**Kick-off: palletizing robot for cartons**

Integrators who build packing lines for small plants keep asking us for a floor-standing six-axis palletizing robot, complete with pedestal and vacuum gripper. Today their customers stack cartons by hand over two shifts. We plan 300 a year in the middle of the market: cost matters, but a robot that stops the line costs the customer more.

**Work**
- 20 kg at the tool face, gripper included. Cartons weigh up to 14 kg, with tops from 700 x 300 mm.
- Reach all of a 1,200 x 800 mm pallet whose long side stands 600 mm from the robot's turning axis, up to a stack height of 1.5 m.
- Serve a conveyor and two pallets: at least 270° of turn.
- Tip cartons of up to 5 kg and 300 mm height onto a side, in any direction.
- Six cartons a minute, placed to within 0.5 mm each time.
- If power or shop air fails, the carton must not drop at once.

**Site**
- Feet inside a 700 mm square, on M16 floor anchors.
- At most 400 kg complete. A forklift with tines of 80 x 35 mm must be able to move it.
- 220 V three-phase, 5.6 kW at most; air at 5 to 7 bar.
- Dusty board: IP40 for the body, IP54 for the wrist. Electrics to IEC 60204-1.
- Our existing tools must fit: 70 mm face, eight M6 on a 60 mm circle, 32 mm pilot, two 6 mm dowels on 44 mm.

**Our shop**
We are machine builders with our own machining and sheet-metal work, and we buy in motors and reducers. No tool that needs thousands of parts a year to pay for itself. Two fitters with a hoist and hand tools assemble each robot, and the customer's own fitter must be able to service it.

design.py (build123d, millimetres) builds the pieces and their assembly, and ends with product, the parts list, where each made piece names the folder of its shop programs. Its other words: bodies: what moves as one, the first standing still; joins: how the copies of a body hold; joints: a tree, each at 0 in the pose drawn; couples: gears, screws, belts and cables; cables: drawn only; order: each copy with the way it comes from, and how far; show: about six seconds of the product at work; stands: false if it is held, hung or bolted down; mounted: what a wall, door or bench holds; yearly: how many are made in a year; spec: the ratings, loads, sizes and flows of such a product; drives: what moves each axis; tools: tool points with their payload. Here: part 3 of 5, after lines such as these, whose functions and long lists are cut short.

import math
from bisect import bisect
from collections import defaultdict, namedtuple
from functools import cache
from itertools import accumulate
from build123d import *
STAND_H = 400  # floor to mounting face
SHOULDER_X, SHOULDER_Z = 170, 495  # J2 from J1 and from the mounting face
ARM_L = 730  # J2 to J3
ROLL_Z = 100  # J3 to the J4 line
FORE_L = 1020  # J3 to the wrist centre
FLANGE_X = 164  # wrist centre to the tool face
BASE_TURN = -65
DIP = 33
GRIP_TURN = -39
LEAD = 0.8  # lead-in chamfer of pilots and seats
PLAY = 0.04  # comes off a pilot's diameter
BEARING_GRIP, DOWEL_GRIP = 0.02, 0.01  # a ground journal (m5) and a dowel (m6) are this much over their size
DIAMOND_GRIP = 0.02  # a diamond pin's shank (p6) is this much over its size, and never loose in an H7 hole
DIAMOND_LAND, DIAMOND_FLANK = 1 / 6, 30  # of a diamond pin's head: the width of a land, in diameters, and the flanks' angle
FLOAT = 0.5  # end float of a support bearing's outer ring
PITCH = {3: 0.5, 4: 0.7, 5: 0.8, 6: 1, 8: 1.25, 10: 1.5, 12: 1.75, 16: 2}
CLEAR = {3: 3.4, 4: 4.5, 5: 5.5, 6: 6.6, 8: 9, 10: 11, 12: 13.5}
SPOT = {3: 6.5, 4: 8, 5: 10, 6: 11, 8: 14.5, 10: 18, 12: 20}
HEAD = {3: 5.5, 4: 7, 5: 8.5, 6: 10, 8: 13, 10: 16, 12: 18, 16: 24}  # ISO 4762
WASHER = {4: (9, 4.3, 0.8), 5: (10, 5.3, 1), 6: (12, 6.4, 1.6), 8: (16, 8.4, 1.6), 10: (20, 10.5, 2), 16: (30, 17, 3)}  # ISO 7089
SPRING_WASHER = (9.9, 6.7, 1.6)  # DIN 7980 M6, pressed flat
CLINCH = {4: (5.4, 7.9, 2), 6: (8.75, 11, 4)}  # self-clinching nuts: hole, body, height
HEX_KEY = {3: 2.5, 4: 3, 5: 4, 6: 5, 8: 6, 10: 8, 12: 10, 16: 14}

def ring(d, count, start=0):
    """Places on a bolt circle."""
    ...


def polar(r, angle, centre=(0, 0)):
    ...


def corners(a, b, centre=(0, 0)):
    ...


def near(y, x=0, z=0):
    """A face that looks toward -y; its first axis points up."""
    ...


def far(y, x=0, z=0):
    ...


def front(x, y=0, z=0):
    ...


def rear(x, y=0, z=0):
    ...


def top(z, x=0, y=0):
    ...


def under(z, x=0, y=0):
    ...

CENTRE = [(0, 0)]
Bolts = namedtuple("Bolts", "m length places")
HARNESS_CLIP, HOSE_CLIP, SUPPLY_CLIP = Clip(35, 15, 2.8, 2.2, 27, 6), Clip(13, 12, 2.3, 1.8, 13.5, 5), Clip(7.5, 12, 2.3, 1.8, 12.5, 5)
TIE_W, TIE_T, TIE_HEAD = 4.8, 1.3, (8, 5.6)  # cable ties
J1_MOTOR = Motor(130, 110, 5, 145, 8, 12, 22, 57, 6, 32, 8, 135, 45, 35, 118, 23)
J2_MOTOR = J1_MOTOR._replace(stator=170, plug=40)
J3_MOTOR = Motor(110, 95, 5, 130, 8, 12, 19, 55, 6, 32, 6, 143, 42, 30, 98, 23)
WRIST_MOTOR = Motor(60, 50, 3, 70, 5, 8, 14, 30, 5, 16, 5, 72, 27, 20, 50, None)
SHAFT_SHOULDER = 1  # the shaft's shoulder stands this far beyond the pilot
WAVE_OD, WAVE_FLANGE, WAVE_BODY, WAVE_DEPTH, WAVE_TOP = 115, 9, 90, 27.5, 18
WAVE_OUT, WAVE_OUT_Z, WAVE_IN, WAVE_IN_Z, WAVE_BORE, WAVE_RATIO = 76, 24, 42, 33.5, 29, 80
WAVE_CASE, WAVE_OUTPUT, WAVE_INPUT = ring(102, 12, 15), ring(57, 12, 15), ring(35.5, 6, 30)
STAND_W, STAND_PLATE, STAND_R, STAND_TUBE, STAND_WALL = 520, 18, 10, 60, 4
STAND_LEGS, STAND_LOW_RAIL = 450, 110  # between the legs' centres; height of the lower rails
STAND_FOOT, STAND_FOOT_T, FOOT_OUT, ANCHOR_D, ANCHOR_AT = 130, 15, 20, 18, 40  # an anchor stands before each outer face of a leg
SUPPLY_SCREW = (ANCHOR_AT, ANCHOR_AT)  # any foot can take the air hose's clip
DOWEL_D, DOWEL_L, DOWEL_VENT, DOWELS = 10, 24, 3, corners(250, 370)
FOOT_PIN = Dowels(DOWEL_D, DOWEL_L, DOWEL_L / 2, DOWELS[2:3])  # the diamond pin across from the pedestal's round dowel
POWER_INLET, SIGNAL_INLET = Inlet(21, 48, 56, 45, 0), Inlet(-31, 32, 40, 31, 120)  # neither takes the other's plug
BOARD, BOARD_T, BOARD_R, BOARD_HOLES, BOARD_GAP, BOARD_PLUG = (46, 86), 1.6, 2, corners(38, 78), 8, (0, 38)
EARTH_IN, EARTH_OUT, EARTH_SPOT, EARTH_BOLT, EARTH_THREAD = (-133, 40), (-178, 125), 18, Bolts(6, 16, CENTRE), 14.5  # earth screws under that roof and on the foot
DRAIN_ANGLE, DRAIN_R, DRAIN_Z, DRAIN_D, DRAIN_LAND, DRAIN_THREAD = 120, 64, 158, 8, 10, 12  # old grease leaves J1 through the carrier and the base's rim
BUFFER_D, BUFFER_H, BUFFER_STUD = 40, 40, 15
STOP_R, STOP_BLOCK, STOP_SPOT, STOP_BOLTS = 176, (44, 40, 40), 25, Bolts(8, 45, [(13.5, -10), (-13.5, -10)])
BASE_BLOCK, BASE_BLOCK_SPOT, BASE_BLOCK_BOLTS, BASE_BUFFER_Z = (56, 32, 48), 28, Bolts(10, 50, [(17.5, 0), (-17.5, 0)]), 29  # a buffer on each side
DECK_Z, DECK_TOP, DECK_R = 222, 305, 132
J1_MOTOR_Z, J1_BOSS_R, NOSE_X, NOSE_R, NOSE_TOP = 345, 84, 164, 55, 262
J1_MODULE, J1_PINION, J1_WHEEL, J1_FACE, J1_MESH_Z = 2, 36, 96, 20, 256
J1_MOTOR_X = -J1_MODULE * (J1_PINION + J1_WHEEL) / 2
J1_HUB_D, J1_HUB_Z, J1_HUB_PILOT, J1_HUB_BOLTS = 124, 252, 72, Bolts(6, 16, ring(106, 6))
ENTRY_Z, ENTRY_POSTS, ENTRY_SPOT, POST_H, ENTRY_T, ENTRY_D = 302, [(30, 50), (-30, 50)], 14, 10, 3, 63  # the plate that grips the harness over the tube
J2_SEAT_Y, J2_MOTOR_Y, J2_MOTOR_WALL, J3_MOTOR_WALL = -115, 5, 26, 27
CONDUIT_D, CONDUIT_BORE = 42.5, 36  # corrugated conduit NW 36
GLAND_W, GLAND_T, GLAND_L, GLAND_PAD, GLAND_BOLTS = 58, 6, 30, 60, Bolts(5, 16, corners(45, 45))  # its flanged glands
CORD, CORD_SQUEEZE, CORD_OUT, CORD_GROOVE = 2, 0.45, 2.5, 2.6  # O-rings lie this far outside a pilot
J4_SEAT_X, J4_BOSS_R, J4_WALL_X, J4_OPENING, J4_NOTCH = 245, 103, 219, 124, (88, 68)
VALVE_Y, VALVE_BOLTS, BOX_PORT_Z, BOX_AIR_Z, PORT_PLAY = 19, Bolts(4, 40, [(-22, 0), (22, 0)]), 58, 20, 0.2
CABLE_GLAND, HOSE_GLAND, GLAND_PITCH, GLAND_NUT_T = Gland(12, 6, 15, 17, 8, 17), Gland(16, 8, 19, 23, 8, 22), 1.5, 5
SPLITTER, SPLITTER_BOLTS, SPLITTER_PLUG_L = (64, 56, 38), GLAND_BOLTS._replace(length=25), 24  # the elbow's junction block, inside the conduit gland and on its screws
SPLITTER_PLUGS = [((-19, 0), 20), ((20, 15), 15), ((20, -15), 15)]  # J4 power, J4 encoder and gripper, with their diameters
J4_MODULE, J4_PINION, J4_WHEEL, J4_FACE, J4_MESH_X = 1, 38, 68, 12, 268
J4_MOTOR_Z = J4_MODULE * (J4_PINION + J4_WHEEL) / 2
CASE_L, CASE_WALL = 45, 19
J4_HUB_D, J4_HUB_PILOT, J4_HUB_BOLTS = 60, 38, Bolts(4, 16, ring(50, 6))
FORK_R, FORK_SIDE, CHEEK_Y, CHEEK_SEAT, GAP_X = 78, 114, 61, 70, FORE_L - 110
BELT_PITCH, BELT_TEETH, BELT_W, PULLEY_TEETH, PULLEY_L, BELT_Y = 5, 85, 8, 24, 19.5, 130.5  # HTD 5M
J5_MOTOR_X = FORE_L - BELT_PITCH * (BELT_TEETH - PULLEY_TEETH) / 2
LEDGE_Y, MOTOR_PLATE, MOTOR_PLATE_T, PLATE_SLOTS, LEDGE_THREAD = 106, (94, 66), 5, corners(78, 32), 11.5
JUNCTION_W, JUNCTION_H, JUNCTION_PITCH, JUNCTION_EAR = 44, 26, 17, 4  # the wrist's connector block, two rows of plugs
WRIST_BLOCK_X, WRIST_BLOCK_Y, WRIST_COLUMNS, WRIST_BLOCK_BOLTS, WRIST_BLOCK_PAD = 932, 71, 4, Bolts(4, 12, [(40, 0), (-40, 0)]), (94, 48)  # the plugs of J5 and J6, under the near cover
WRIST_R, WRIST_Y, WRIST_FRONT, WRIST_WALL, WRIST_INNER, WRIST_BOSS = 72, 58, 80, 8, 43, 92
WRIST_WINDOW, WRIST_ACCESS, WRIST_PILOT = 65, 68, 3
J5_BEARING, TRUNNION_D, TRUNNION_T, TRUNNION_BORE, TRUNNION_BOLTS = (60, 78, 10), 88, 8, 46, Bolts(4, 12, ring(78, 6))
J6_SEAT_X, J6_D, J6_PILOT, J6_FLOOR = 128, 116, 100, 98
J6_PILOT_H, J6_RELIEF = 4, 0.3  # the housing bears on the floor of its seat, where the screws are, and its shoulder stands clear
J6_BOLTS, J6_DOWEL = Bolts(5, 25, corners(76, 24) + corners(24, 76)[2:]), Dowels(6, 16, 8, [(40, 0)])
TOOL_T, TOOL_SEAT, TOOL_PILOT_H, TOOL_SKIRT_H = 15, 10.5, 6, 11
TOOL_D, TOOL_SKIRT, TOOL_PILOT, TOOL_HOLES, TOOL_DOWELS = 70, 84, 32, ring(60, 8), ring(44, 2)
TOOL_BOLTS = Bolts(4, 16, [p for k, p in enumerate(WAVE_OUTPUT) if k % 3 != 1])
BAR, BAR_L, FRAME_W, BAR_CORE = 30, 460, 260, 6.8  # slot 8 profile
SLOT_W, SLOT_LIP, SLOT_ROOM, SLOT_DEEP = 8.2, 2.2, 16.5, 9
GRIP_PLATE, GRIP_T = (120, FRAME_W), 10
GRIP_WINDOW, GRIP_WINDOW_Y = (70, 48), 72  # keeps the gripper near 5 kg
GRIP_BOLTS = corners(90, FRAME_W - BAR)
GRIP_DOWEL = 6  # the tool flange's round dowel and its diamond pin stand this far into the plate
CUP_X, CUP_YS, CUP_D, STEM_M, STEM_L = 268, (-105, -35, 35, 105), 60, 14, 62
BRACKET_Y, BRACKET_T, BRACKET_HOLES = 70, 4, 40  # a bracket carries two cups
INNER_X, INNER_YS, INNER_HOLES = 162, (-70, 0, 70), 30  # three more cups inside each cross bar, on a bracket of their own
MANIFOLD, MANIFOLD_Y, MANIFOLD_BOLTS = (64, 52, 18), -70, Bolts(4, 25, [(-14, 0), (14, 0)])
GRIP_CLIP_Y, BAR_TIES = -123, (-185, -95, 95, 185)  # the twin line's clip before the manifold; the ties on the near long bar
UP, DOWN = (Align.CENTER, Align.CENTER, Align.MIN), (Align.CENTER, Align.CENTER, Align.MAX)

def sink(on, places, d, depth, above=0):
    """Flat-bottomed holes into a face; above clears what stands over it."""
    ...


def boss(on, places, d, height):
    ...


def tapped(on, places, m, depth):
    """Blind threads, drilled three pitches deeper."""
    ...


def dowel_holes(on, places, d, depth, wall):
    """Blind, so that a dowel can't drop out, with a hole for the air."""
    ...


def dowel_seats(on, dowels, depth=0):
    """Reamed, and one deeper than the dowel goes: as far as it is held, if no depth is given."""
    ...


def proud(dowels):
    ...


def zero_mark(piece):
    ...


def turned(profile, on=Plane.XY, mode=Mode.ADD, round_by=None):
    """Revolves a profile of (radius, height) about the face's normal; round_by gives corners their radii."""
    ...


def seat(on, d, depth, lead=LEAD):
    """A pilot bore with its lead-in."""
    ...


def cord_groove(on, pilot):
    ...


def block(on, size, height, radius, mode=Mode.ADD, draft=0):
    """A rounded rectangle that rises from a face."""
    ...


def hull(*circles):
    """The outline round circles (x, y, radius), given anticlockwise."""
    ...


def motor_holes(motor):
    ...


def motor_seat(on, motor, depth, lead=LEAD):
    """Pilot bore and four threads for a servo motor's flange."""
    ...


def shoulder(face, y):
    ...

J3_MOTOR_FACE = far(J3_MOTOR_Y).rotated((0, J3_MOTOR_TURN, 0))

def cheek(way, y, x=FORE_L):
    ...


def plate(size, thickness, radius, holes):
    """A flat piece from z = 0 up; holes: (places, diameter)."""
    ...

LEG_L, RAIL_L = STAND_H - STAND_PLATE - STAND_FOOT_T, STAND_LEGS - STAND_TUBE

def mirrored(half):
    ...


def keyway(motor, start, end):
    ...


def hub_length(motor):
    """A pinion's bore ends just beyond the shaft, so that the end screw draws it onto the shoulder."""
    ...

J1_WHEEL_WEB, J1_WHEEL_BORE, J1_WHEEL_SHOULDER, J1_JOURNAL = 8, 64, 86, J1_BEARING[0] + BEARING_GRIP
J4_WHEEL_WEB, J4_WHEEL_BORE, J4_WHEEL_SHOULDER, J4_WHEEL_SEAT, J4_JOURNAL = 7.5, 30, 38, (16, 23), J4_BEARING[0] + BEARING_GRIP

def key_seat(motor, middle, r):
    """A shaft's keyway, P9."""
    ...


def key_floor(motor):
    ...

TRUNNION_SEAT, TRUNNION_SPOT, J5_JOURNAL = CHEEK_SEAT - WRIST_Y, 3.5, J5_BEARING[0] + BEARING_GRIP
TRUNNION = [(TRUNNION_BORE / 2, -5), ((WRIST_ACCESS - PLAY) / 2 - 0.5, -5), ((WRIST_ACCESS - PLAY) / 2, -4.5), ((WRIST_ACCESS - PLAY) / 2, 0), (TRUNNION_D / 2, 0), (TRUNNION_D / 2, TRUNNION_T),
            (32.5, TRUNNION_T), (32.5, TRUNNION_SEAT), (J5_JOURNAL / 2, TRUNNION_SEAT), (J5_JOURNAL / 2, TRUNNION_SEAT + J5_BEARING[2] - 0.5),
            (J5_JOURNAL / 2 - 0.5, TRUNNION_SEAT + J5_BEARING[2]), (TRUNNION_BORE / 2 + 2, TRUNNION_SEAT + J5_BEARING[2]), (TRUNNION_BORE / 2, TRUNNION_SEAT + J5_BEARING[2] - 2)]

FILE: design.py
def make_trunnion():
    with BuildPart() as trunnion:
        turned(TRUNNION)
        sink(top(TRUNNION_T), TRUNNION_BOLTS.places, SPOT[4] - 0.5, TRUNNION_T - TRUNNION_SPOT)
        sink(top(TRUNNION_T), TRUNNION_BOLTS.places, CLEAR[4], TRUNNION_T)
    return trunnion.part


HOUSING_T, HOUSING_H, HOUSING_LIP = 8, 14, 73


def make_bearing_housing():
    r = (WAVE_BODY - PLAY) / 2
    with BuildPart() as housing:
        turned([(0, -3), (r - 0.5, -3), (r, -2.5), (r, 0), (WAVE_OD / 2, 0), (WAVE_OD / 2, HOUSING_T), (r - 1, HOUSING_T), (r - 1, HOUSING_H), (0, HOUSING_H)])
        seat(under(-3), J5_BEARING[1], J5_BEARING[2] + 3 + FLOAT, 0.5)
        sink(top(HOUSING_H), CENTRE, HOUSING_LIP, HOUSING_H)
        sink(top(HOUSING_T), WAVE_CASE, CLEAR[4], HOUSING_T)
    return housing.part


J6_MOTOR_X = WRIST_FRONT - J6_PILOT_H
J6_L, J6_SPOT = J6_SEAT_X - J6_MOTOR_X, 16


def make_j6_housing():
    r = (J6_PILOT - 2 * PLAY) / 2
    with BuildPart() as housing:
        turned([(0, 0), (r - LEAD, 0), (r, LEAD), (r, J6_PILOT_H + J6_RELIEF), (J6_D / 2, J6_PILOT_H + J6_RELIEF), (J6_D / 2, J6_L), (0, J6_L)])
        seat(top(J6_L), WAVE_BODY, J6_SEAT_X - J6_FLOOR)
        motor_seat(under(0), WRIST_MOTOR, J6_L)
        sink(top(J6_FLOOR - J6_MOTOR_X), J6_BOLTS.places, SPOT[5] - 0.5, J6_FLOOR - J6_MOTOR_X - J6_SPOT)
        sink(top(J6_SPOT), J6_BOLTS.places, CLEAR[5], J6_SPOT)
        tapped(top(J6_L), WAVE_CASE, 4, 10)
        dowel_seats(under(0), J6_DOWEL)
        zero_mark("J6 housing")
    return housing.part


def make_tool_flange():
    with BuildPart() as flange:
        turned([(0, 0), (TOOL_SKIRT / 2, 0), (TOOL_SKIRT / 2, TOOL_SKIRT_H), (TOOL_D / 2, TOOL_SKIRT_H), (TOOL_D / 2, TOOL_T - 0.5), (TOOL_D / 2 - 0.5, TOOL_T), (0, TOOL_T)])
        seat(under(0), WAVE_OUT, WRIST_PILOT, 0.5)
        seat(top(TOOL_T), TOOL_PILOT, TOOL_PILOT_H, 0.5)
        sink(top(TOOL_T), TOOL_BOLTS.places, SPOT[4] - 0.5, TOOL_T - TOOL_SEAT)
        sink(top(TOOL_T), TOOL_BOLTS.places, CLEAR[4], TOOL_T)
        sink(top(TOOL_T), TOOL_HOLES, 6, TOOL_T)
        sink(top(TOOL_T), TOOL_DOWELS, 6, TOOL_T)
        zero_mark("Tool flange")
    return flange.part


STOP_BUFFER = near(-STOP_BLOCK[1] / 2, z=STOP_BLOCK[2] / 2)
BASE_BUFFERS = [face(way * BASE_BLOCK[1] / 2, z=BASE_BUFFER_Z) for face, way in ((near, -1), (far, 1))]


def stop_block(size, bolts, spot):
    Box(*size, align=UP)
    sink(top(size[2]), bolts.places, SPOT[bolts.m], size[2] - spot)
    sink(top(size[2]), bolts.places, CLEAR[bolts.m], size[2])


def make_stop_block():
    """The buffer goes into its -y face, and its heel leans on the turret's shoulder."""
    with BuildPart() as stop:
        stop_block(STOP_BLOCK, STOP_BOLTS, STOP_SPOT)
        tapped(STOP_BUFFER, CENTRE, 8, BUFFER_STUD + 3)
    return stop.part


def make_base_stop_block():
    """Stands in a slot of the base, with a buffer at each end of one thread."""
    with BuildPart() as stop:
        stop_block(BASE_BLOCK, BASE_BLOCK_BOLTS, BASE_BLOCK_SPOT)
        sink(BASE_BUFFERS[0], CENTRE, 8, BASE_BLOCK[1])
    return stop.part


# Gripper

def bar_outline():
    """30 x 30 profile with four slots of 8."""
    a, w, room, lip = BAR / 2, SLOT_W / 2, SLOT_ROOM / 2, BAR / 2 - SLOT_LIP
    face = [(a, -a + 1), (a, -w), (lip, -w), (lip, -room), (lip - 2.8, -room), (a - SLOT_DEEP, -w), (a - SLOT_DEEP, w), (lip - 2.8, room), (lip, room), (lip, w), (a, w), (a, a - 1)]
    return [p for k in range(4) for x, y in face for p in [((x, y), (-y, x), (-x, -y), (y, -x))[k]]]


def bar(length):
    with BuildSketch() as profile:
        Polygon(*bar_outline(), align=None)
        Circle(BAR_CORE / 2, mode=Mode.SUBTRACT)
    extrude(profile.sketch, length / 2, both=True)


CROSS_L, CROSS_X = FRAME_W - 2 * BAR, (BAR_L - BAR) / 2
FRAME_BOLTS = Bolts(8, 40, [(CROSS_X, 0), (-CROSS_X, 0)])


def make_long_bar():
    """The screws' heads bear on the profile's core."""
    with BuildPart() as piece:
        bar(BAR_L)
        sink(front(BAR / 2), FRAME_BOLTS.places, SPOT[FRAME_BOLTS.m], SLOT_DEEP)
        sink(front(BAR / 2), FRAME_BOLTS.places, CLEAR[FRAME_BOLTS.m], BAR)
    return piece.part


def make_cross_bar():
    with BuildPart() as piece:
        bar(CROSS_L)
        for on in (top(CROSS_L / 2), under(-CROSS_L / 2)):
            sink(on, CENTRE, FRAME_BOLTS.m, 24)
    return piece.part


MANIFOLD_HOLES, GRIP_CLIP_SCREW = [(x, MANIFOLD_Y) for x, _ in MANIFOLD_BOLTS.places], (HOSE_CLIP.screw, GRIP_CLIP_Y)


def make_gripper_plate():
    with BuildPart() as piece:
        add(plate(GRIP_PLATE, GRIP_T, 8, [(TOOL_HOLES + GRIP_BOLTS, CLEAR[6]), (MANIFOLD_HOLES, MANIFOLD_BOLTS.m), ([GRIP_CLIP_SCREW], HOSE_CLIP.m)]))
        block(top(0, y=GRIP_WINDOW_Y), GRIP_WINDOW, GRIP_T, 12, Mode.SUBTRACT)
        dowel_holes(top(GRIP_T), TOOL_DOWELS, 6, GRIP_DOWEL, GRIP_T)
    return piece.part


BRACKET_BOLTS = [(0, way * BRACKET_HOLES / 2) for way in (1, -1)]
BRACKET_CUPS = [(CUP_X - CROSS_X, y - BRACKET_Y) for y in CUP_YS[2:]]

def make_cup_bracket():
    """The origin lies under the cross bar."""
    with BuildPart() as bracket:
        extrude(hull(*((*spot, 10) for spot in BRACKET_BOLTS), *((*spot, 13) for spot in BRACKET_CUPS)), BRACKET_T, dir=(0, 0, 1))
        sink(top(BRACKET_T), BRACKET_BOLTS, CLEAR[6], BRACKET_T)
        sink(top(BRACKET_T), BRACKET_CUPS, STEM_M + 0.5, BRACKET_T)
    return bracket.part


INNER_BOLTS = [(0, way * INNER_HOLES / 2) for way in (-1, 1)]
INNER_CUPS = [(INNER_X - CROSS_X, y) for y in INNER_YS]


def make_inner_cup_bracket():
    """The origin lies under the cross bar, between the two outer brackets."""
    with BuildPart() as bracket:
        extrude(hull(*((*spot, 10) for spot in INNER_BOLTS), *((*spot, 13) for spot in INNER_CUPS[::-2])), BRACKET_T, dir=(0, 0, 1))
        sink(top(BRACKET_T), INNER_BOLTS, CLEAR[6], BRACKET_T)
        sink(top(BRACKET_T), INNER_CUPS, STEM_M + 0.5, BRACKET_T)
    return bracket.part


# Standard parts and units

def hex_socket(z, across, depth):
    with BuildSketch() as socket:
        RegularPolygon(across / 2, 6, major_radius=False)
    extrude(top(z) * socket.sketch, -depth, mode=Mode.SUBTRACT)


def hexagon(z, across, height):
    with BuildSketch() as outline:
        RegularPolygon(across / 2, 6, major_radius=False)
    extrude(top(z) * outline.sketch, height)


@cache
def make_screw(m, length):
    """ISO 4762, class 12.9."""
    r, edge = HEAD[m] / 2, m / 10
    with BuildPart() as screw:
        turned([(0, -length), (m / 2 - edge, -length), (m / 2, edge - length), (m / 2, 0), (r, 0), (r, m - edge), (r - edge, m), (0, m)])
        hex_socket(m, HEX_KEY[m], 0.55 * m)
    return screw.part


@cache
def sleeve(outer, inner, height, z=0):
    with BuildPart() as piece:
        turned([(inner / 2, z), (outer / 2, z), (outer / 2, z + height), (inner / 2, z + height)])
    return piece.part


def make_clinch_nut(m):
    hole, body, height = CLINCH[m]
    with BuildPart() as nut:
        turned([(m / 2, -0.9), (hole / 2, -0.9), (hole / 2, 0), (body / 2, 0), (body / 2, height), (m / 2, height)])
    return nut.part


def make_diamond_pin(dowels):
    """Its shank, from z = 0, is pressed in. Two lands of the head clock the joint; toward the pilot or the round dowel, along x, it leaves 0.12 of room each way."""
    d, length, held, _ = dowels
    shank, head, land, slope = (d + DIAMOND_GRIP) / 2, (d - PLAY) / 2, DIAMOND_LAND * d / 2, math.tan(math.radians(DIAMOND_FLANK))
    tip = land + slope * math.sqrt(head**2 - land**2)
    with BuildPart() as pin:
        turned([(0, 0), (0.4 * d, 0), (shank, d / 10), (shank, held), (head, held), (head, length - d / 10), (0.4 * d, length), (0, length)])
        with BuildSketch(top(held)):
            Circle(d)
            Polygon((tip, 0), (0, tip / slope), (-tip, 0), (0, -tip / slope), align=None, mode=Mode.SUBTRACT)
        extrude(amount=length - held, mode=Mode.SUBTRACT)
    return pin.part


def make_dowel(d, length):
    r = (d + DOWEL_GRIP) / 2
    with BuildPart() as pin:
        turned([(0, 0), (0.4 * d, 0), (r, d / 10), (r, length - d / 10), (0.4 * d, length), (0, length)])
    return pin.part


@cache
def make_key(motor):
    """DIN 6885 A."""
    with BuildPart() as key:
        with BuildSketch():
            SlotOverall(motor.key_l, motor.key)
        extrude(amount=motor.key)
    return key.part


def make_o_ring(bore):
    with BuildPart() as seal:
        Torus((bore + CORD) / 2, CORD / 2)
    return seal.part


def make_lip_seal(d, od, width):
    """As it sits in its bore and on its shaft; the open side, with the spring, looks up."""
    r, h = d / 2, (od - d) / 2
    case = [(0.93, 0), (1, 0.1), (1, 0.9), (0.93, 1), (0.76, 1), (0.72, 0.95), (0.72, 0.28)]
    lip = [(0.3, 0.28), (0.25, 0.42), (0.3, 0.56), (0.3, 0.95), (0.23, 0.95), (0, 0.72), (0.2, 0.28), (0.22, 0)]
    with BuildPart() as seal:
        turned([*[(r + a * h, b * width) for a, b in case], *[(r + a * width, b * width) for a, b in lip]])
    return seal.part


def make_bearing_ring(size, outer):
    d, od, width = size
    middle, ball, edge = (d + od) / 4, (od - d) / 4, 0.3
    low, high = (middle + 0.3 * ball, od / 2) if outer else (d / 2, middle - 0.3 * ball)
    with BuildPart() as race:
        with BuildSketch(Plane.XZ):
            with Locations(((low + high) / 2, width / 2)):
                Rectangle(high - low, width)
            chamfer(vertices(), edge)
            with Locations((middle, width / 2)):
                Circle(0.52 * ball, mode=Mode.SUBTRACT)
        revolve(axis=Axis.Z)
    return race.part


def make_bearing_balls(size):
    d, od, width = size
    middle, ball = (d + od) / 4, (od - d) / 4
    with BuildPart() as balls:
        add(sleeve(2 * middle + 0.35 * ball, 2 * middle - 0.35 * ball, 0.8 * ball, width / 2 - 0.2 * ball))
        with Locations(top(width / 2)):
            with PolarLocations(middle, 20):
                Sphere(ball / 2)
    return balls.part


def motor_body(motor, z, length, fluted=False):
    """The square housing, with a channel at each corner for the screws; the stator's has two flutes in each side."""
    with BuildSketch() as outline:
        RectangleRounded(motor.square, motor.square, motor.m)
        with Locations(*corners(*(2 * (motor.pcd / 2 * math.sqrt(0.5) + 10),) * 2)):
            RectangleRounded(HEAD[motor.m] + 22, HEAD[motor.m] + 22, HEAD[motor.m] / 2 + 1, mode=Mode.SUBTRACT)
        for turn in (0, 90) if fluted else ():
            with Locations(*(Rot(0, 0, turn) * Pos(*spot) for spot in corners(motor.square, 0.3 * motor.square))):
                RectangleRounded(0.05 * motor.square, 0.14 * motor.square, 0.02 * motor.square, mode=Mode.SUBTRACT)
    extrude(top(z) * outline.sketch, -length)


def motor_bearing_size(motor):
    return motor.shaft + 6, round(0.42 * motor.square), motor.m + 4


def motor_seal_size(motor):
    """The lip seal in the pilot, which keeps the grease from the brake and the encoder."""
    d = motor_bearing_size(motor)[0]
    return d - 0.4, d + 2 * motor.pilot_h + 4, motor.pilot_h + 1


def motor_bearing_places(motor):
    return [Pos(0, 0, -2 - motor_bearing_size(motor)[2]), Pos(0, 0, -motor.stator)]


@cache
def make_motor_stator(motor):
    """z = 0 is the flange's face, and the shaft looks up."""
    d, od, width = motor_bearing_size(motor)
    with BuildPart() as stator:
        block(under(0), (motor.square, motor.square), motor.flange, motor.m + 2)
        motor_body(motor, -motor.flange, motor.stator - motor.flange, True)
        r = (motor.pilot - PLAY) / 2
        turned([(0, 0), (r, 0), (r, motor.pilot_h - 0.5), (r - 0.5, motor.pilot_h), (0, motor.pilot_h)])
        sink(top(motor.pilot_h), CENTRE, *motor_seal_size(motor)[1:])
        sink(top(0), motor_holes(motor), CLEAR[motor.m], motor.flange)
        sink(top(motor.pilot_h), CENTRE, d + 0.2, motor.stator)
        sink(top(-2), CENTRE, od, motor.stator)
        sink(top(-4 - width), CENTRE, 0.55 * motor.square, motor.stator - 2 * width - 6)
    return stator.part


@cache
def make_motor_bearing(motor):
    d, od, width = motor_bearing_size(motor)
    return sleeve(od, d + 0.06, width)


def key_z(motor):
    return motor.shaft_l - 2 - motor.key_l / 2


@cache
def make_motor_rotor(motor):
    d, _, width = motor_bearing_size(motor)
    r, j, drum, end = (motor.shaft - 0.02) / 2, d / 2, 0.275 * motor.square - 0.6, -motor.stator - motor.brake
    shoulder_z, disc = motor.pilot_h + SHAFT_SHOULDER, 0.3 * motor.square
    with BuildPart() as rotor:
        turned([(0, motor.shaft_l), (r - 0.5, motor.shaft_l), (r, motor.shaft_l - 0.5), (r, shoulder_z), (j, shoulder_z), (j, -5 - width), (drum, -5 - width), (drum, 3 + width - motor.stator),
                (j, 3 + width - motor.stator), (j, -motor.stator - 2), (disc, -motor.stator - 2), (disc, -motor.stator - 5), (4, -motor.stator - 5), (4, end - 4), (disc / 2, end - 4), (disc / 2, end - 6), (0, end - 6)])
        extrude(key_seat(motor, key_z(motor), key_floor(motor)), motor.key, dir=(1, 0, 0), mode=Mode.SUBTRACT)
        sink(top(motor.shaft_l), CENTRE, motor.end_m, 2.2 * motor.end_m)
    return rotor.part


POWER, ENCODER, FLYING_LEADS = 0, 1, (7, 6)


def motor_sockets(motor):
    """Faces and threads of the power and the encoder socket; on a wrist motor, where its flying leads leave, and their diameters."""
    if motor.plug:
        return [(top(-motor.stator - 2, motor.square / 2 + motor.plug / 2 + 2.5, y), m) for y, m in ((11, motor.plug), (-4.5 - motor.plug / 2, 12))]
    return [(front(motor.square / 2, y, -motor.stator - 16), d) for y, d in zip((8, -8), FLYING_LEADS)]


@cache
def make_motor_brake(motor):
    with BuildPart() as brake:
        motor_body(motor, -motor.stator, motor.brake)
        if motor.plug:
            block(under(-motor.stator - 2, motor.square / 2 + motor.plug / 2 + 0.5), (motor.plug + 9, motor.plug + 29), motor.brake - 6, 4)
        sink(top(-motor.stator), CENTRE, 0.6 * motor.square + 1, 5.3)
        sink(top(-motor.stator), CENTRE, 9, motor.brake)
        for on, m in motor_sockets(motor):
            sink(on, CENTRE, m, 9)
    return brake.part


@cache
def make_motor_encoder(motor):
    z = -motor.stator - motor.brake
    with BuildPart() as encoder:
        block(under(z), (0.88 * motor.square,) * 2, motor.encoder, 0.3 * motor.square)
        fillet(encoder.faces().sort_by(Axis.Z)[0].edges(), motor.m - 1)
        sink(top(z), CENTRE, 0.3 * motor.square + 2, 7)
        if motor.plug:  # the heads of the cap's four screws
            boss(under(z - motor.encoder), ring(0.84 * motor.square, 4, 45), HEAD[6], 4)
            sink(under(z - motor.encoder - 4), ring(0.84 * motor.square, 4, 45), HEX_KEY[6], 3)
    return encoder.part


PLUG_OUT = {40: 50, 23: 34, 12: 14}


@cache
def make_plug(m):
    """Keyed circular plug; z = 0 bears on its socket."""
    out = PLUG_OUT[m]
    with BuildPart() as plug:
        turned([(0, -7), (m / 2, -7), (m / 2, 0), (m / 2 + 1, 0), (m / 2 + 1, 0.5 * out), (m / 2 - 1, 0.55 * out), (m / 2 - 1.5, out), (0, out)])
    return plug.part


def main_bearing_zs(gear):
    return [2 - gear.spigot_l if gear.spigot_l > 20 else 2, gear.nose - 20]


def make_cycloid_case(gear, bolts):
    """The pin housing."""
    r, s, i = gear.od / 2, (gear.spigot - PLAY) / 2, gear.out / 2
    with BuildPart() as case:
        turned([(0, -gear.spigot_l), (s - LEAD, -gear.spigot_l), (s, LEAD - gear.spigot_l), (s, 0), (r, 0), (r, gear.flange - 1), (r - 1, gear.flange), (0, gear.flange)])
        if gear.nose > gear.flange:
            boss(top(0), CENTRE, gear.spigot, gear.nose)
        sink(top(gear.nose), CENTRE, gear.out + 2, gear.nose + gear.spigot_l)
        sink(top(gear.nose), CENTRE, 2 * i + 16, 20)
        sink(top(main_bearing_zs(gear)[0] + 12), CENTRE, 2 * i + 16, 12)
        cord_groove(under(0), gear.spigot)
        sink(top(gear.flange), bolts.places, CLEAR[bolts.m], gear.flange)
        if gear.sunk:
            sink(top(gear.flange), bolts.places, SPOT[bolts.m], gear.sunk)
        if gear.sunk > 20:  # the screw pockets open outward
            with Locations(top(gear.flange)):
                with PolarLocations(math.hypot(*bolts.places[0]) + 8, len(bolts.places), 180 / len(bolts.places)):
                    Box(16, SPOT[bolts.m], gear.sunk, align=DOWN, mode=Mode.SUBTRACT)
    return case.part


def make_main_bearing(gear):
    return sleeve(gear.out + 16, gear.out + 0.06, 12)


def make_output_seal(gear):
    return make_lip_seal(gear.out - 1.8, gear.out + 16, 7)


def thread_depth(bolts):
    return 2 * bolts.m + 2


def make_cycloid_carrier(gear, circles, dowel, hub=None, drains=()):
    r = (gear.out - PLAY) / 2
    with BuildPart() as carrier:
        turned([(gear.bore / 2, -gear.spigot_l), (r, -gear.spigot_l), (r, gear.out_z - LEAD), (r - LEAD, gear.out_z), (gear.bore / 2, gear.out_z)])
        cord_groove(top(gear.out_z), gear.bore)
        for bolts in circles:
            sink(top(gear.out_z), bolts.places, bolts.m, thread_depth(bolts))
        dowel_seats(top(gear.out_z), dowel, proud(dowel))
        if drains:
            sink(top(gear.out_z), drains, DRAIN_D, gear.out_z + gear.spigot_l)
        if hub:
            sink(top(hub.end + 0.5), CENTRE, hub.neck + 0.1, 80)
            sink(top(hub.z + hub.t + 0.5), CENTRE, hub.d + 1, 30)
    return carrier.part


Hub = namedtuple("Hub", "d z t pilot neck bore end bolts")
J1_HUB = Hub(J1_HUB_D, DECK_Z - J1_HUB_Z, 14, J1_HUB_PILOT, 78, J1_WHEEL_BORE, 25, J1_HUB_BOLTS)
J4_HUB = Hub(J4_HUB_D, J4_MESH_X + J4_FACE - J4_SEAT_X - CASE_L, 12, J4_HUB_PILOT, 40, J4_WHEEL_BORE, 25, J4_HUB_BOLTS)


def make_input_hub_of(hub):
    """The hollow sun gear of a hollow reducer."""
    p = (hub.pilot - PLAY) / 2
    with BuildPart() as sun:
        turned([(hub.bore / 2, hub.z - 3), (p, hub.z - 3), (p, hub.z), (hub.d / 2, hub.z), (hub.d / 2, hub.z + hub.t), (hub.neck / 2, hub.z + hub.t), (hub.neck / 2, hub.end), (hub.bore / 2, hub.end)])
        sink(under(hub.z), hub.bolts.places, hub.bolts.m, hub.t - 1)
    return sun.part


INPUT_WEB, INPUT_END_Y = 8, -135


def make_input_gear(gear, motor, motor_y):
    """Comes with the reducer; z = 0 bears on the motor shaft's shoulder."""
    deep, length = hub_length(motor), motor_y - motor.pilot_h - SHAFT_SHOULDER - INPUT_END_Y
    with BuildPart() as shaft:
        turned([(0, 0), (gear.bore / 2 - 2, 0), (gear.bore / 2 - 2, deep + 8), (14, deep + 12), (14, length - 24), (gear.bore / 2 - 1, length - 20), (gear.bore / 2 - 1, length), (0, length)])
        seat(under(0), motor.shaft, deep, 0.5)
        keyway(motor, 0, deep)
        sink(top(length), CENTRE, CLEAR[motor.end_m], length)
        sink(top(length), CENTRE, SPOT[motor.end_m], length - deep - INPUT_WEB)
    return shaft.part


def make_wave_housing():
    r = (WAVE_BODY - PLAY) / 2
    with BuildPart() as case:
        turned([(0, -WAVE_DEPTH), (r - LEAD, -WAVE_DEPTH), (r, LEAD - WAVE_DEPTH), (r, 0), (WAVE_OD / 2, 0), (WAVE_OD / 2, WAVE_FLANGE), (r, WAVE_FLANGE), (r, WAVE_TOP - LEAD), (r - LEAD, WAVE_TOP), (0, WAVE_TOP)])
        sink(top(WAVE_FLANGE), WAVE_CASE, CLEAR[4], WAVE_FLANGE)
        sink(top(WAVE_TOP), CENTRE, WAVE_OUT + 0.1, WAVE_TOP - 2)
        sink(top(2), CENTRE, 35.1, WAVE_DEPTH + 2)
    return case.part


def make_wave_output():
    r = (WAVE_OUT - PLAY) / 2
    with BuildPart() as disc:
        turned([(17.6, 12.1), (31, 12.1), (31, 2.3), (r, 2.3), (r, WAVE_OUT_Z - 0.5), (r - 0.5, WAVE_OUT_Z), (17.6, WAVE_OUT_Z)])
        sink(top(WAVE_OUT_Z), WAVE_OUTPUT, 4, 10)
    return disc.part


def make_wave_input():
    """The hollow shaft with the wave generator."""
    with BuildPart() as shaft:
        turned([(WAVE_BORE / 2, -WAVE_IN_Z), (WAVE_IN / 2, -WAVE_IN_Z), (WAVE_IN / 2, -WAVE_DEPTH - 0.4), (17.5, -WAVE_DEPTH - 0.4), (17.5, 2.1), (30.5, 2.1), (30.5, 12), (17.5, 12),
                (17.5, WAVE_OUT_Z - 2), (WAVE_BORE / 2, WAVE_OUT_Z - 2)])
        sink(under(-WAVE_IN_Z), WAVE_INPUT, 3, 5.6)
    return shaft.part


PULLEY_R, PULLEY_HUB, BELT_LAND = BELT_PITCH * PULLEY_TEETH / (2 * math.pi), 6.5, 0.572


def make_pulley():
    """HTD 5M, bore 14 with keyway and set screw; z = 0 is the hub's end."""
    with BuildSketch() as groove:
        Polygon((0.3, 1.65), (-2.16, 1.55), (-2.16, -1.55), (0.3, -1.65), align=None)
        fillet(groove.vertices().sort_by(Axis.X)[:2], 1.48)
    with BuildPart() as pulley:
        with BuildSketch(top(PULLEY_HUB)):
            Circle(PULLEY_R - BELT_LAND)
            with PolarLocations(PULLEY_R - BELT_LAND, PULLEY_TEETH):
                add(groove.sketch, mode=Mode.SUBTRACT)
        extrude(amount=PULLEY_L - PULLEY_HUB)
        for z in (PULLEY_HUB, PULLEY_L - 1.5):
            boss(top(z), CENTRE, 42, 1.5)
        boss(top(0), CENTRE, 27, PULLEY_HUB)
        seat(under(0), WRIST_MOTOR.shaft, PULLEY_L, 0.5)
        keyway(WRIST_MOTOR, 0, PULLEY_L)
        sink(front(14, z=PULLEY_HUB / 2), CENTRE, 4, 6)
    return pulley.part


def make_belt():
    """Round both pulleys; the first lies at the origin, the second along x."""
    run, r = FORE_L - J5_MOTOR_X, PULLEY_R

    def point(s, h):
        for start, way in ((0, 1), (run, -1)):
            if s < run:
                return start + way * s, way * (r + h)
            if s < run + math.pi * r:
                return polar(r + h, 90 * way - math.degrees((s - run) / r), (run - start, 0))
            s -= run + math.pi * r

    tooth = [(0.58, 1.94), (1.07, 1.6), (1.43, 0.97), (1.8, 0)]
    inside = [point((k + 0.5) * BELT_PITCH + way * u, -BELT_LAND - depth) for k in range(BELT_TEETH) for way in (-1, 1) for u, depth in tooth[::way]]
    with BuildPart() as belt:
        with BuildSketch(top(-BELT_W / 2)):
            with Locations((run / 2, 0)):
                SlotCenterToCenter(run, 2 * (r + 1.17))
            Polygon(*inside[::-1], align=None, mode=Mode.SUBTRACT)
        extrude(amount=BELT_W)
    return belt.part


def make_set_screw(m, length):
    """Also the taper plugs; z = 0 is the outer end."""
    with BuildPart() as screw:
        turned([(0, -length), (0.4 * m, -length), (m / 2, 0.1 * m - length), (m / 2, 0), (0, 0)])
        hex_socket(0, m / 2, length / 2)
    return screw.part


def make_buffer():
    r = BUFFER_D / 2
    with BuildPart() as buffer:
        turned([(0, -BUFFER_STUD), (4, -BUFFER_STUD), (4, 0), (r, 0), (r, BUFFER_H), (0, BUFFER_H)], round_by={4: 3})
    return buffer.part


GLAND_IN = 9  # where the conduit ends in its gland


def make_gland():
    """z = 0 bears on the casting."""
    with BuildPart() as gland:
        add(plate((GLAND_W, GLAND_W), GLAND_T, 6, [(GLAND_BOLTS.places, CLEAR[GLAND_BOLTS.m])]))
        turned([(0, 0), (26, 0), (26, GLAND_L - 4), (24.5, GLAND_L), (0, GLAND_L)])
        sink(top(GLAND_L), CENTRE, CONDUIT_BORE, GLAND_L)
        sink(top(GLAND_L), CENTRE, CONDUIT_D + 1, GLAND_L - GLAND_IN + 1)
    return gland.part


def make_socket(inlet):
    """Square-flanged circular connector; z = 0 bears on the plate."""
    with BuildPart() as socket:
        add(plate((inlet.flange,) * 2, 3, 4, [(corners(inlet.bolts, inlet.bolts), CLEAR[4])]))
        boss(top(-16), CENTRE, inlet.shell, 36)
        sink(top(20), CENTRE, inlet.shell - 5, 12)
        boss(top(8), ring(0.55 * inlet.shell, 8) + ring(0.22 * inlet.shell, 3), inlet.shell / 16, 8)
        with Locations(Rot(0, 0, inlet.key) * Pos(inlet.shell / 2 - 3, 0, 8)):
            Box(3, 2.5, 12, align=UP)
    return socket.part


def make_cable_gland(size):
    """Tightened: its seal grips the line."""
    r = size.m / 2
    with BuildPart() as gland:
        turned([(0, -size.thread), (r, -size.thread), (r, 0), (r + 1, 0), (r + 1, size.height - 4), (r - 1, size.height), (0, size.height)])
        hexagon(0, size.across, 4)
        sink(top(size.height), CENTRE, size.line, size.height + size.thread)
    return gland.part


def make_gland_nut(size):
    with BuildPart() as nut:
        hexagon(0, size.nut, GLAND_NUT_T)
        sink(top(GLAND_NUT_T), CENTRE, size.m, GLAND_NUT_T)
    return nut.part


# The leads that rise through J1: diameter over screen and jacket, socket, and their places at the socket and in the bundle, where each bears on the clip
Lead = namedtuple("Lead", "d socket pins clip")
J1_POWER, J1_SIGNAL = Lead(12, POWER_INLET, (11, -2), (11.5, -0.4)), Lead(6, SIGNAL_INLET, (6, 10), (11.6, 8.7))
J2_POWER, J2_SIGNAL = Lead(16, POWER_INLET, (-5, -10), (0, -9.5)), Lead(6, SIGNAL_INLET, (3, -10), (-11.2, -9.2))
POWER_TRUNK, SIGNAL_TRUNK = Lead(17, POWER_INLET, (-5, 8), (0, 9)), Lead(12, SIGNAL_INLET, (3, 0), (-11.5, 0))
TURRET_BOND = Lead(4.8, POWER_INLET, (11, -13), (11.8, -9.4))


def in_grommet(lead):
    """The bundle opens a little here, so that rubber stands between its leads."""
    return tuple(-1.3 * v for v in lead.clip)


ENTRY_GRIP = 0.8  # the grommet is this much larger than its hole, so that the twisting leads don't turn it


def make_entry_grommet():
    """Grips each lead; z = 0 is the plate's underside."""
    r = (ENTRY_D + ENTRY_GRIP) / 2
    with BuildPart() as grommet:
        turned([(0, -1), (r + 2, -1), (r + 2, 0), (r, 0), (r, ENTRY_T), (r + 3, ENTRY_T), (r + 3, ENTRY_T + 2), (0, ENTRY_T + 2)])
        for lead in (J1_POWER, J1_SIGNAL, J2_POWER, J2_SIGNAL, POWER_TRUNK, SIGNAL_TRUNK, TURRET_BOND):
            sink(top(ENTRY_T + 2), [in_grommet(lead)], lead.d, ENTRY_T + 3)
    return grommet.part


J6_LEADS, TRUNNION_GRIP = [(0, -5), (0, 5)], 10  # the places of power and encoder lead in the trunnion


def make_trunnion_grommet():
    """Grips the J6 motor's leads, so that they turn with the wrist and keep clear of the bore; z = 0 bears on the trunnion's end."""
    r = (TRUNNION_BORE + ENTRY_GRIP) / 2
    with BuildPart() as grommet:
        turned([(0, -TRUNNION_GRIP), (r - 1, -TRUNNION_GRIP), (r, 1 - TRUNNION_GRIP), (r, 0), (r + 4, 0), (r + 4, 2), (0, 2)])
        for spot, d in zip(J6_LEADS, FLYING_LEADS):
            sink(top(2), [spot[::-1]], d, TRUNNION_GRIP + 2)
    return grommet.part


POST_AF, POST_STUD, POST_DEPTH, POST_NECK = 8, 8, 8.5, 1.5 * PITCH[5]


def make_entry_post():
    with BuildPart() as post:
        Cylinder(0.59 * POST_AF, POST_H, align=UP)
        chamfer(post.edges().filter_by(GeomType.CIRCLE), 0.08 * POST_AF)
        with BuildSketch():
            RegularPolygon(POST_AF / 2, 6, major_radius=False, rotation=30)
        extrude(amount=POST_H, mode=Mode.INTERSECT)
        sink(top(POST_H), CENTRE, 5, POST_DEPTH)
        boss(under(0), CENTRE, 5 - 1.3 * PITCH[5], POST_NECK)
        boss(under(-POST_NECK), CENTRE, 5, POST_STUD - POST_NECK)
        chamfer(post.edges().group_by(Axis.Z)[0], 0.6 * PITCH[5])
    return post.part


def clip_rise(clip):
    return clip.d / 2 + clip.wall


def make_clip(size):
    rise, end = clip_rise(size), size.screw + size.width / 2
    with BuildPart() as clip:
        block(top(0, end / 2 - 1.5), (end + 3, size.width), size.legs, 2)
        boss(far(-size.width / 2, z=rise), CENTRE, 2 * rise - 0.2, size.width)
        sink(far(size.width / 2, z=rise), CENTRE, size.d, size.width)
        sink(top(size.legs), [(size.screw, 0)], WASHER[size.m][1], size.legs)
    return clip.part


def make_tie(*circles):
    """Drawn tight round circles (x, y, radius), with its head on the last of them."""
    x, y, r = circles[-1]
    with BuildPart() as tie:
        extrude(hull(*((u, v, radius + TIE_T) for u, v, radius in circles)), TIE_W / 2, both=True)
        with Locations((x + r + TIE_HEAD[1] / 2, y)):
            Box(TIE_HEAD[1], TIE_HEAD[0], TIE_HEAD[0])
        extrude(hull(*circles), TIE_W, both=True, mode=Mode.SUBTRACT)
    return tie.part


# What the ties hold: a cup's hose on the long bar, and the air hose on the conduit
BAR_HOSE, AIR_ASIDE = (4, BAR / 2 + 3), (18, -17)
BAR_TIE = [(*BAR_HOSE, 3), *((u * (BAR / 2 - 1), v * (BAR / 2 - 1), 1) for u, v in ((-1, 1), (-1, -1), (1, -1), (1, 1)))]
CONDUIT_TIE = [(*AIR_ASIDE, 3.6), (0, 0, CONDUIT_D / 2 - 1)]  # it dents the hose, and sinks into a corrugation


def make_spring_washer():
    outer, _, height = SPRING_WASHER
    with BuildPart() as washer:
        add(sleeve(*SPRING_WASHER))
        with Locations(Location((outer / 2, 0, height / 2), (30, 0, 0))):
            Box(outer / 2, 0.3, 4 * height, mode=Mode.SUBTRACT)
    return washer.part


LUG_T, LUG_L, LUG_D = 1.7, 18, 5.5


def make_earth_lug():
    """The wire leaves along x."""
    with BuildPart() as lug:
        extrude(hull((0, 0, 5), (10, 0, 2)), LUG_T, dir=(0, 0, 1))
        boss(front(10, z=LUG_D / 2 + 0.1), CENTRE, LUG_D, LUG_L - 10)
        sink(front(LUG_L, z=LUG_D / 2 + 0.1), CENTRE, 3.8, 6)
        sink(top(LUG_T), CENTRE, WASHER[6][1], LUG_T)
    return lug.part


def make_spacer():
    with BuildPart() as spacer:
        hexagon(0, 5.5, BOARD_GAP)
        sink(top(BOARD_GAP), CENTRE, 3, BOARD_GAP)
    return spacer.part


def make_splitter():
    """Both trunks are potted into its back, z = 0, and the leads of J3, J5 and J6 into its underside; only J4 and the gripper plug in, with room for fingers."""
    with BuildPart() as splitter:
        block(top(0), SPLITTER[:2], SPLITTER[2], 3)
        for spot, d in SPLITTER_PLUGS:
            turned([(0, 0), (d / 2, 0), (d / 2, SPLITTER_PLUG_L - 8), (d / 2 - 2, SPLITTER_PLUG_L), (0, SPLITTER_PLUG_L)], top(SPLITTER[2], *spot))
        sink(under(0), SPLITTER_BOLTS.places, SPLITTER_BOLTS.m, 11)
    return splitter.part


def junction_plugs():
    """The rear row of plugs, then the front one."""
    return [[(JUNCTION_PITCH * (k - (WRIST_COLUMNS - 1) / 2), v) for k in range(WRIST_COLUMNS)] for v in (11, -11)]


def make_junction():
    """Connector block with its plugs, each keyed for one place; z = 0 bears on the casting."""
    length = JUNCTION_PITCH * WRIST_COLUMNS + 2
    with BuildPart() as junction:
        block(top(0), (length, JUNCTION_W), JUNCTION_H - 10, 3)
        for row in junction_plugs():
            for place in row:
                block(top(0, *place), (15, 18), JUNCTION_H - 5, 2)
            boss(top(0), row, 14.5, JUNCTION_H)  # cord grips
        block(top(0), (length + 20, 16), JUNCTION_EAR, 3)
        sink(under(0), WRIST_BLOCK_BOLTS.places, CLEAR[WRIST_BLOCK_BOLTS.m], JUNCTION_EAR)
    return junction.part


VALVE_H, VALVE_END, SUCK_Z, BLOW_Z = 36, 38, 9, 27


def make_valve():
    """Air comes in at the rear; the lower outlet is open at rest and drives the ejector, the upper one is shut at rest and blows the carton off. Neither has an exhaust that could vent the cups."""
    with BuildPart() as valve:
        block(top(0), (62, 22), VALVE_H, 2)
        block(top(VALVE_H), (26, 22), 30, 3)
        boss(front(0), [(SUCK_Z, 0), (BLOW_Z, 0)], 14, VALVE_END)
        boss(rear(0), [(SUCK_Z, 0)], 14, VALVE_END)
        sink(top(VALVE_H), VALVE_BOLTS.places, CLEAR[4], VALVE_H)
    return valve.part


def make_ejector():
    """Two inlets at the front, the silencer at the rear, and the vacuum port in the filter on top. Board leaks, so it runs for as long as a carton hangs."""
    with BuildPart() as ejector:
        block(top(0), (62, 20), VALVE_H, 2)
        boss(top(VALVE_H), CENTRE, 18, 30)
        boss(front(0), [(SUCK_Z, 0), (BLOW_Z, 0)], 14, VALVE_END)
        boss(rear(0), [(SUCK_Z, 0)], 14, VALVE_END)
        sink(top(VALVE_H), VALVE_BOLTS.places, CLEAR[4], VALVE_H)
    return ejector.part


MANIFOLD_END, MANIFOLD_PORTS, MANIFOLD_IN, SWITCH_IN = MANIFOLD[0] / 2 + 6, (-19.5, -6.5, 6.5, 19.5), (-3, 7), 8


def make_manifold():
    """Eight outlets; the inlet and the vacuum switch's cable are on its -y side."""
    with BuildPart() as manifold:
        block(top(0), MANIFOLD[:2], MANIFOLD[2], 3)
        boss(front(-MANIFOLD_END, z=MANIFOLD[2] / 2), [(0, y) for y in MANIFOLD_PORTS], 12, 2 * MANIFOLD_END)
        boss(near(-MANIFOLD[1] / 2, MANIFOLD_IN[0], MANIFOLD[2] / 2), CENTRE, 13, MANIFOLD_IN[1])
        sink(top(MANIFOLD[2]), MANIFOLD_BOLTS.places, CLEAR[4], MANIFOLD[2])
    return manifold.part


NUT_T = 5.5


def make_slot_nut():
    """z = 0 bears under the slot's lips; the slot runs along x."""
    with BuildPart() as nut:
        with BuildSketch(Plane.YZ):
            Polygon(*mirrored([(3.9, 1.2), (3.9, 0), (7.5, 0), (7.5, -2.4), (4.5, -NUT_T)]), align=None)
        extrude(amount=8, both=True)
        sink(top(2), CENTRE, 6, 10)
    return nut.part


PIPE_QUARTER, PIPE_EIGHTH, HOLDER_NUT_T = 13.16, 9.73, 5


def make_cup_holder():
    """z = 0 is its lower end: G1/4 for the cup below, G1/8 on top."""
    with BuildPart() as holder:
        hexagon(0, 19, 14)
        boss(top(0), CENTRE, STEM_M, STEM_L)
        sink(under(0), CENTRE, PIPE_QUARTER, 11)
        sink(top(STEM_L), CENTRE, PIPE_EIGHTH, 8)
        sink(top(STEM_L), CENTRE, 6, STEM_L)
    return holder.part


def make_holder_nut():
    with BuildPart() as nut:
        hexagon(0, 19, HOLDER_NUT_T)
        sink(top(HOLDER_NUT_T), CENTRE, STEM_M, HOLDER_NUT_T)
    return nut.part


def make_cup_fitting():
    with BuildPart() as fitting:
        hexagon(-6, 17, 6)
        boss(top(0), CENTRE, PIPE_QUARTER, 9.5)
        boss(under(0), CENTRE, 12, 15)
        sink(top(10), CENTRE, 6, 30)
    return fitting.part


def make_cup():
    outside = [(9.2, -6), (9.2, -15), (27.6, -24.6), (27.6, -26.7), (16.4, -36.3), (CUP_D / 2, -49)]
    with BuildPart() as cup:
        turned([*outside, *[(r - 3.2, z) for r, z in outside[::-1]]])
    return cup.part


def make_push_in_elbow(back=0):
    """With a second end, as long as back, it is a tee."""
    with BuildPart() as elbow:
        boss(under(0), CENTRE, PIPE_EIGHTH, 6)
        hexagon(0, 12, 4)
        boss(top(4), CENTRE, 11, 13)
        boss(front(-back, z=11), CENTRE, 11.5, 18 + back)
        sink(under(-6), CENTRE, 5, 19)
        sink(front(18, z=11), CENTRE, 4, 18 + back)
    return elbow.part



BASE = Pos(0, 0, STAND_H) * Rot(0, 0, BASE_TURN)
TURRET = Pos(0, 0, STAND_H)
ARM = TURRET * Pos(SHOULDER_X, 0, SHOULDER_Z)
ELBOW = ARM * Pos(0, 0, ARM_L) * Rot(0, DIP, 0)
FORE = ELBOW * Pos(0, 0, ROLL_Z)
WRIST = FORE * Pos(FORE_L, 0, 0) * Rot(0, 90 - DIP, 0)
GRIP = Pos((WRIST * Pos(FLANGE_X, 0, 0)).position) * Rot(0, 0, GRIP_TURN)
FRAME = {"base": BASE, "turret": TURRET, "upper arm": ARM, "elbow": ELBOW, "forearm": FORE, "wrist": WRIST, "flange": GRIP}


def at(face, turn=0):
    """A face, or a place, turned about its normal."""
    return (face.location if isinstance(face, Plane) else face) * Rot(0, 0, turn)


def on(place, face):
    """A face of a piece that stands at the place."""
    return at(place) * at(face)


# Each motor: its kind, the body that carries it, its flange face, and how far its rotor is turned to mesh
Servo = namedtuple("Servo", "kind motor body face spin")
SERVOS = {1: Servo("J1 motor", J1_MOTOR, "turret", at(under(J1_MOTOR_Z, J1_MOTOR_X), -90), 180 / J1_PINION),
          2: Servo("J2 motor", J2_MOTOR, "turret", at(shoulder(near, J2_MOTOR_Y), 90), 0),
          3: Servo("J3 motor", J3_MOTOR, "elbow", on(J3_MOTOR_FACE, under(0)), 0),
          4: Servo("Wrist motor", WRIST_MOTOR, "elbow", at(front(J4_SEAT_X, z=ROLL_Z + J4_MOTOR_Z)), 180 / J4_PINION),
          5: Servo("Wrist motor", WRIST_MOTOR, "forearm", at(far(LEDGE_Y, J5_MOTOR_X), -90), 180 / PULLEY_TEETH),
          6: Servo("Wrist motor", WRIST_MOTOR, "wrist", at(front(J6_MOTOR_X), 90), 0)}
FRAME |= {f"J{n} rotor": FRAME[s.body] * at(s.face, s.spin) for n, s in SERVOS.items()}

J1_SEAT, J4_SEAT, J5_SEAT = under(DECK_Z), front(J4_SEAT_X + CASE_L), cheek(-1, -CHEEK_SEAT - WAVE_FLANGE)
FRAME |= {"J1 centre gear": TURRET * at(J1_SEAT), "J4 centre gear": FORE * at(J4_SEAT), "J5 pulley": FORE * at(J5_SEAT)}

# Where the copies stand, and the order in which they go together

AT, BODIES, JOINS = defaultdict(list), defaultdict(list), []


def place(piece, body, face=Plane.XY, spots=CENTRE):
    """Copies of a piece at spots of a face of its body; gives their names."""
    first = len(AT[piece])
    AT[piece] += [FRAME[body] * at(face) * Pos(*spot) for spot in spots]
    copies = [f"{piece}-{k + 1}" for k in range(first, len(AT[piece]))]
    BODIES[body] += copies
    return copies


def where(copy):
    piece, number = copy.rsplit("-", 1)
    return AT[piece][int(number) - 1]


def point(frame, *xyz):
    return [round(v, 3) for v in (frame * Pos(*xyz)).position]


def heading(frame, *xyz):
    return [round(v, 6) for v in (frame * Pos(*xyz)).position - frame.position]


def put(copies, travel=0, way=(0, 0, 1)):
    """A step: the copies come in from a side of the first one."""
    return {"put": copies, "from": heading(where(copies[0]), *way), "travel": travel} if travel else {"put": copies}


def put_round(copies, *moves):
    """A step with several straight moves, from the place outward."""
    return {"put": copies, "path": [heading(where(copies[0]), *move) for move in moves]}


def put_aside(piece, body, face, spots, lift):
    """Steps for copies that something overhangs: each comes in from the side, away from the face's centre."""
    return [put_round([copy], (0, 0, lift), (*spot, 0)) for copy, spot in zip(place(piece, body, face, spots), spots)]


def group(name, steps, travel, way=(0, 0, 1)):
    """What is built on the bench, and comes in from a side of its first piece."""
    first = next(step for step in steps if "put" in step)
    return [{"group": name, "steps": steps}, {**put(first["put"], travel, way), "put": ["@" + name]}]


def joined(how, copies, other):
    JOINS.extend([copy, other, how] for copy in copies)
    return copies


def screws(bolts, body, face, reach=20):
    """Every screw but the earth screws goes in with medium threadlocker, and is tightened to what its thread's metal bears."""
    return put(place(f"Screw M{bolts.m}x{bolts.length}", body, face, bolts.places), bolts.length + reach)


def screw(m, length, body, face, spots=CENTRE, reach=20):
    return screws(Bolts(m, length, spots), body, face, reach)


def screws_on_washers(bolts, body, face, reach=20):
    return [put(place(f"Washer M{bolts.m}", body, face, bolts.places), reach), screws(bolts, body, on(face, top(WASHER[bolts.m][2])), reach)]


def earth_screw(body, face, reach=20):
    """Locked by a spring washer, on a plain one that spares the lug; IEC 60204-1."""
    washer = on(face, top(WASHER[EARTH_BOLT.m][2]))
    return [put(place(f"Washer M{EARTH_BOLT.m}", body, face), reach), put(place("Spring washer", body, washer), reach), screws(EARTH_BOLT, body, on(washer, top(SPRING_WASHER[2])), reach)]


def clip_steps(piece, size, body, face, length):
    return [put(place(piece, body, face), 30), screw(size.m, length, body, on(face, top(size.legs, size.screw)), reach=40)]

def dowel_step(dowels, body, face, holder):
    """A diamond pin, pressed into a face of the holder with its relief toward the face's centre."""
    (u, v), = dowels.places
    stand = on(face, at(top(-dowels.held, u, v), math.degrees(math.atan2(v, u))))
    return put(joined("press", place(f"Diamond pin {dowels.d}x{dowels.length}", body, stand), holder), 30)


def o_ring(pilot, body, face):
    """It lies in a groove of the face."""
    return put(place(f"O-ring {pilot + 2 * CORD_OUT - CORD:g}", body, on(face, top(CORD_SQUEEZE - CORD / 2))), 80)


def grease_plugs(body, face, spots=CENTRE):
    return put(place("Grease plug", body, face, spots), 30)


def bearing(name, outer, inner, face):
    """Its three parts. The outer ring slides in a bore of the outer body; inner is (body, the copy that its ring is pressed on)."""
    on_inner = FRAME[inner[0]].inverse() * FRAME[outer] * at(face)
    return place(f"{name} outer ring", outer, face) + joined("press", place(f"{name} inner ring", inner[0], on_inner), inner[1]) + place(f"{name} balls", outer, face)


def servo(n):
    """The steps that put a motor on the bench, with its key."""
    kind, motor, body, face, _ = SERVOS[n]
    parts = [copy for part in ("stator", "brake", "encoder") for copy in place(f"{kind} {part}", body, face)] + place(f"{kind} rotor", f"J{n} rotor")
    parts += [copy for spot in motor_bearing_places(motor) for copy in place(f"{kind} bearing", body, face * spot)]
    parts += place(f"{kind} seal", body, on(face, top(motor.pilot_h - motor_seal_size(motor)[2])))
    key = place(f"Key {motor.key}x{motor.key_l}", f"J{n} rotor", front(key_floor(motor), z=key_z(motor)))
    return [put(parts), put(joined("press", key, parts[3]), 20)]


def servo_o_ring(n):
    """Where a motor closes a grease room; the groove is in its seat."""
    _, motor, body, face, _ = SERVOS[n]
    return o_ring(motor.cord, body, on(face, under(0)))


def servo_screws(n, length, steps=screws, reach=20):
    _, motor, body, face, _ = SERVOS[n]
    return steps(Bolts(motor.m, length, motor_holes(motor)), body, on(face, under(-motor.flange)), reach)


def servo_plugs(n):
    _, motor, body, face, _ = SERVOS[n]
    return [copy for socket, m in motor_sockets(motor) for copy in place(f"Motor plug M{m}", body, on(face, socket))]


def pinion_steps(n, drive, length):
    body, foot = f"J{n} rotor", drive.motor.pilot_h + SHAFT_SHOULDER
    floor = foot + hub_length(drive.motor)
    return [put(place(f"J{n} pinion", body, top(foot)), 70), put(place(f"End washer M{drive.motor.end_m}", body, top(floor)), 50),
            screw(drive.motor.end_m, length, body, top(floor + drive.washer[1]), reach=40)]


def cycloid(n, gear, case, carrier, sun=None):
    """A reducer on the bench, with its O-ring; case, carrier and sun are (body, face). A solid reducer's input gear comes loose, for the motor's shaft."""
    name, (body, face) = f"J{n} reducer", case
    parts = place(f"{name} case", *case) + place(f"{name} carrier", *carrier) + (place(f"{name} input", *sun) if sun else []) + place(f"{name} seal", body, on(face, under(gear.nose - 0.5)))
    parts += [copy for z in main_bearing_zs(gear) for copy in place(f"{name} main bearing", body, on(face, top(z)))]
    return [put(parts), o_ring(gear.spigot, body, on(face, under(0)))]


def wave(housing, output, drive):
    return place("Wave unit housing", *housing) + place("Wave unit output", *output) + place("Wave unit input", *drive)


def stop_steps(block, bolts, spot, body, face, buffer, seats):
    return [put(place(block, body, face), 50), screws(bolts, body, on(face, top(spot)), 30), *(put(place(buffer, body, on(face, seat_face)), 20) for seat_face in seats)]


SUPPLY = Rot(0, 0, -90) * Pos(STAND_LEGS / 2 + FOOT_OUT + SUPPLY_SCREW[0], STAND_LEGS / 2 + FOOT_OUT + SUPPLY_SCREW[1], STAND_FOOT_T - STAND_H) * Rot(0, 0, 225) * Pos(-SUPPLY_CLIP.screw, 0, 0)


def pedestal_steps():
    sides, plate_z = [Rot(0, 0, 90 * k) for k in range(4)], -STAND_PLATE
    steps = [put(place("Pedestal top", "base", top(plate_z)))]
    legs = joined("weld", place("Pedestal leg", "base", under(plate_z), corners(STAND_LEGS, STAND_LEGS)), "Pedestal top-1")
    steps.append(put(legs, 50))
    for k, turn in enumerate(sides):
        leg, next_leg = legs[(3 - k) % 4], legs[(2 - k) % 4]
        rails = place("Pedestal rail", "base", turn * at(front(-RAIL_L / 2, STAND_LEGS / 2)), [(plate_z - STAND_TUBE / 2, 0), (STAND_LOW_RAIL - STAND_H, 0)])
        joined("weld", joined("weld", joined("weld", rails, leg), next_leg)[:1], "Pedestal top-1")
        foot = place("Pedestal foot", "base", turn * Pos(STAND_LEGS / 2 + FOOT_OUT, STAND_LEGS / 2 + FOOT_OUT, -STAND_H))
        steps += [put(rails, 100, (0, -1, 0)), put(joined("weld", foot, leg), 100, (1, 0, 0))]
    return steps + [put(joined("press", place(f"Dowel {DOWEL_D}x{DOWEL_L}", "base", top(-DOWEL_L / 2), DOWELS[:1]), "Pedestal top-1"), 40),
                    dowel_step(FOOT_PIN, "base", top(0), "Pedestal top-1"), *clip_steps("Supply clip", SUPPLY_CLIP, "base", SUPPLY, 10)]


def entry_steps():
    plate_face = top(ENTRY_Z + POST_H)
    steps = [put(place("Entry plate", "turret", plate_face)), put(joined("press", place("Entry grommet", "turret", plate_face), "Entry plate-1"), 20)]
    return [put(place("Entry post", "turret", top(ENTRY_Z), ENTRY_POSTS), 30), *group("entry plate", steps, 100), screw(5, 10, "turret", plate_face.offset(ENTRY_T), ENTRY_POSTS)]
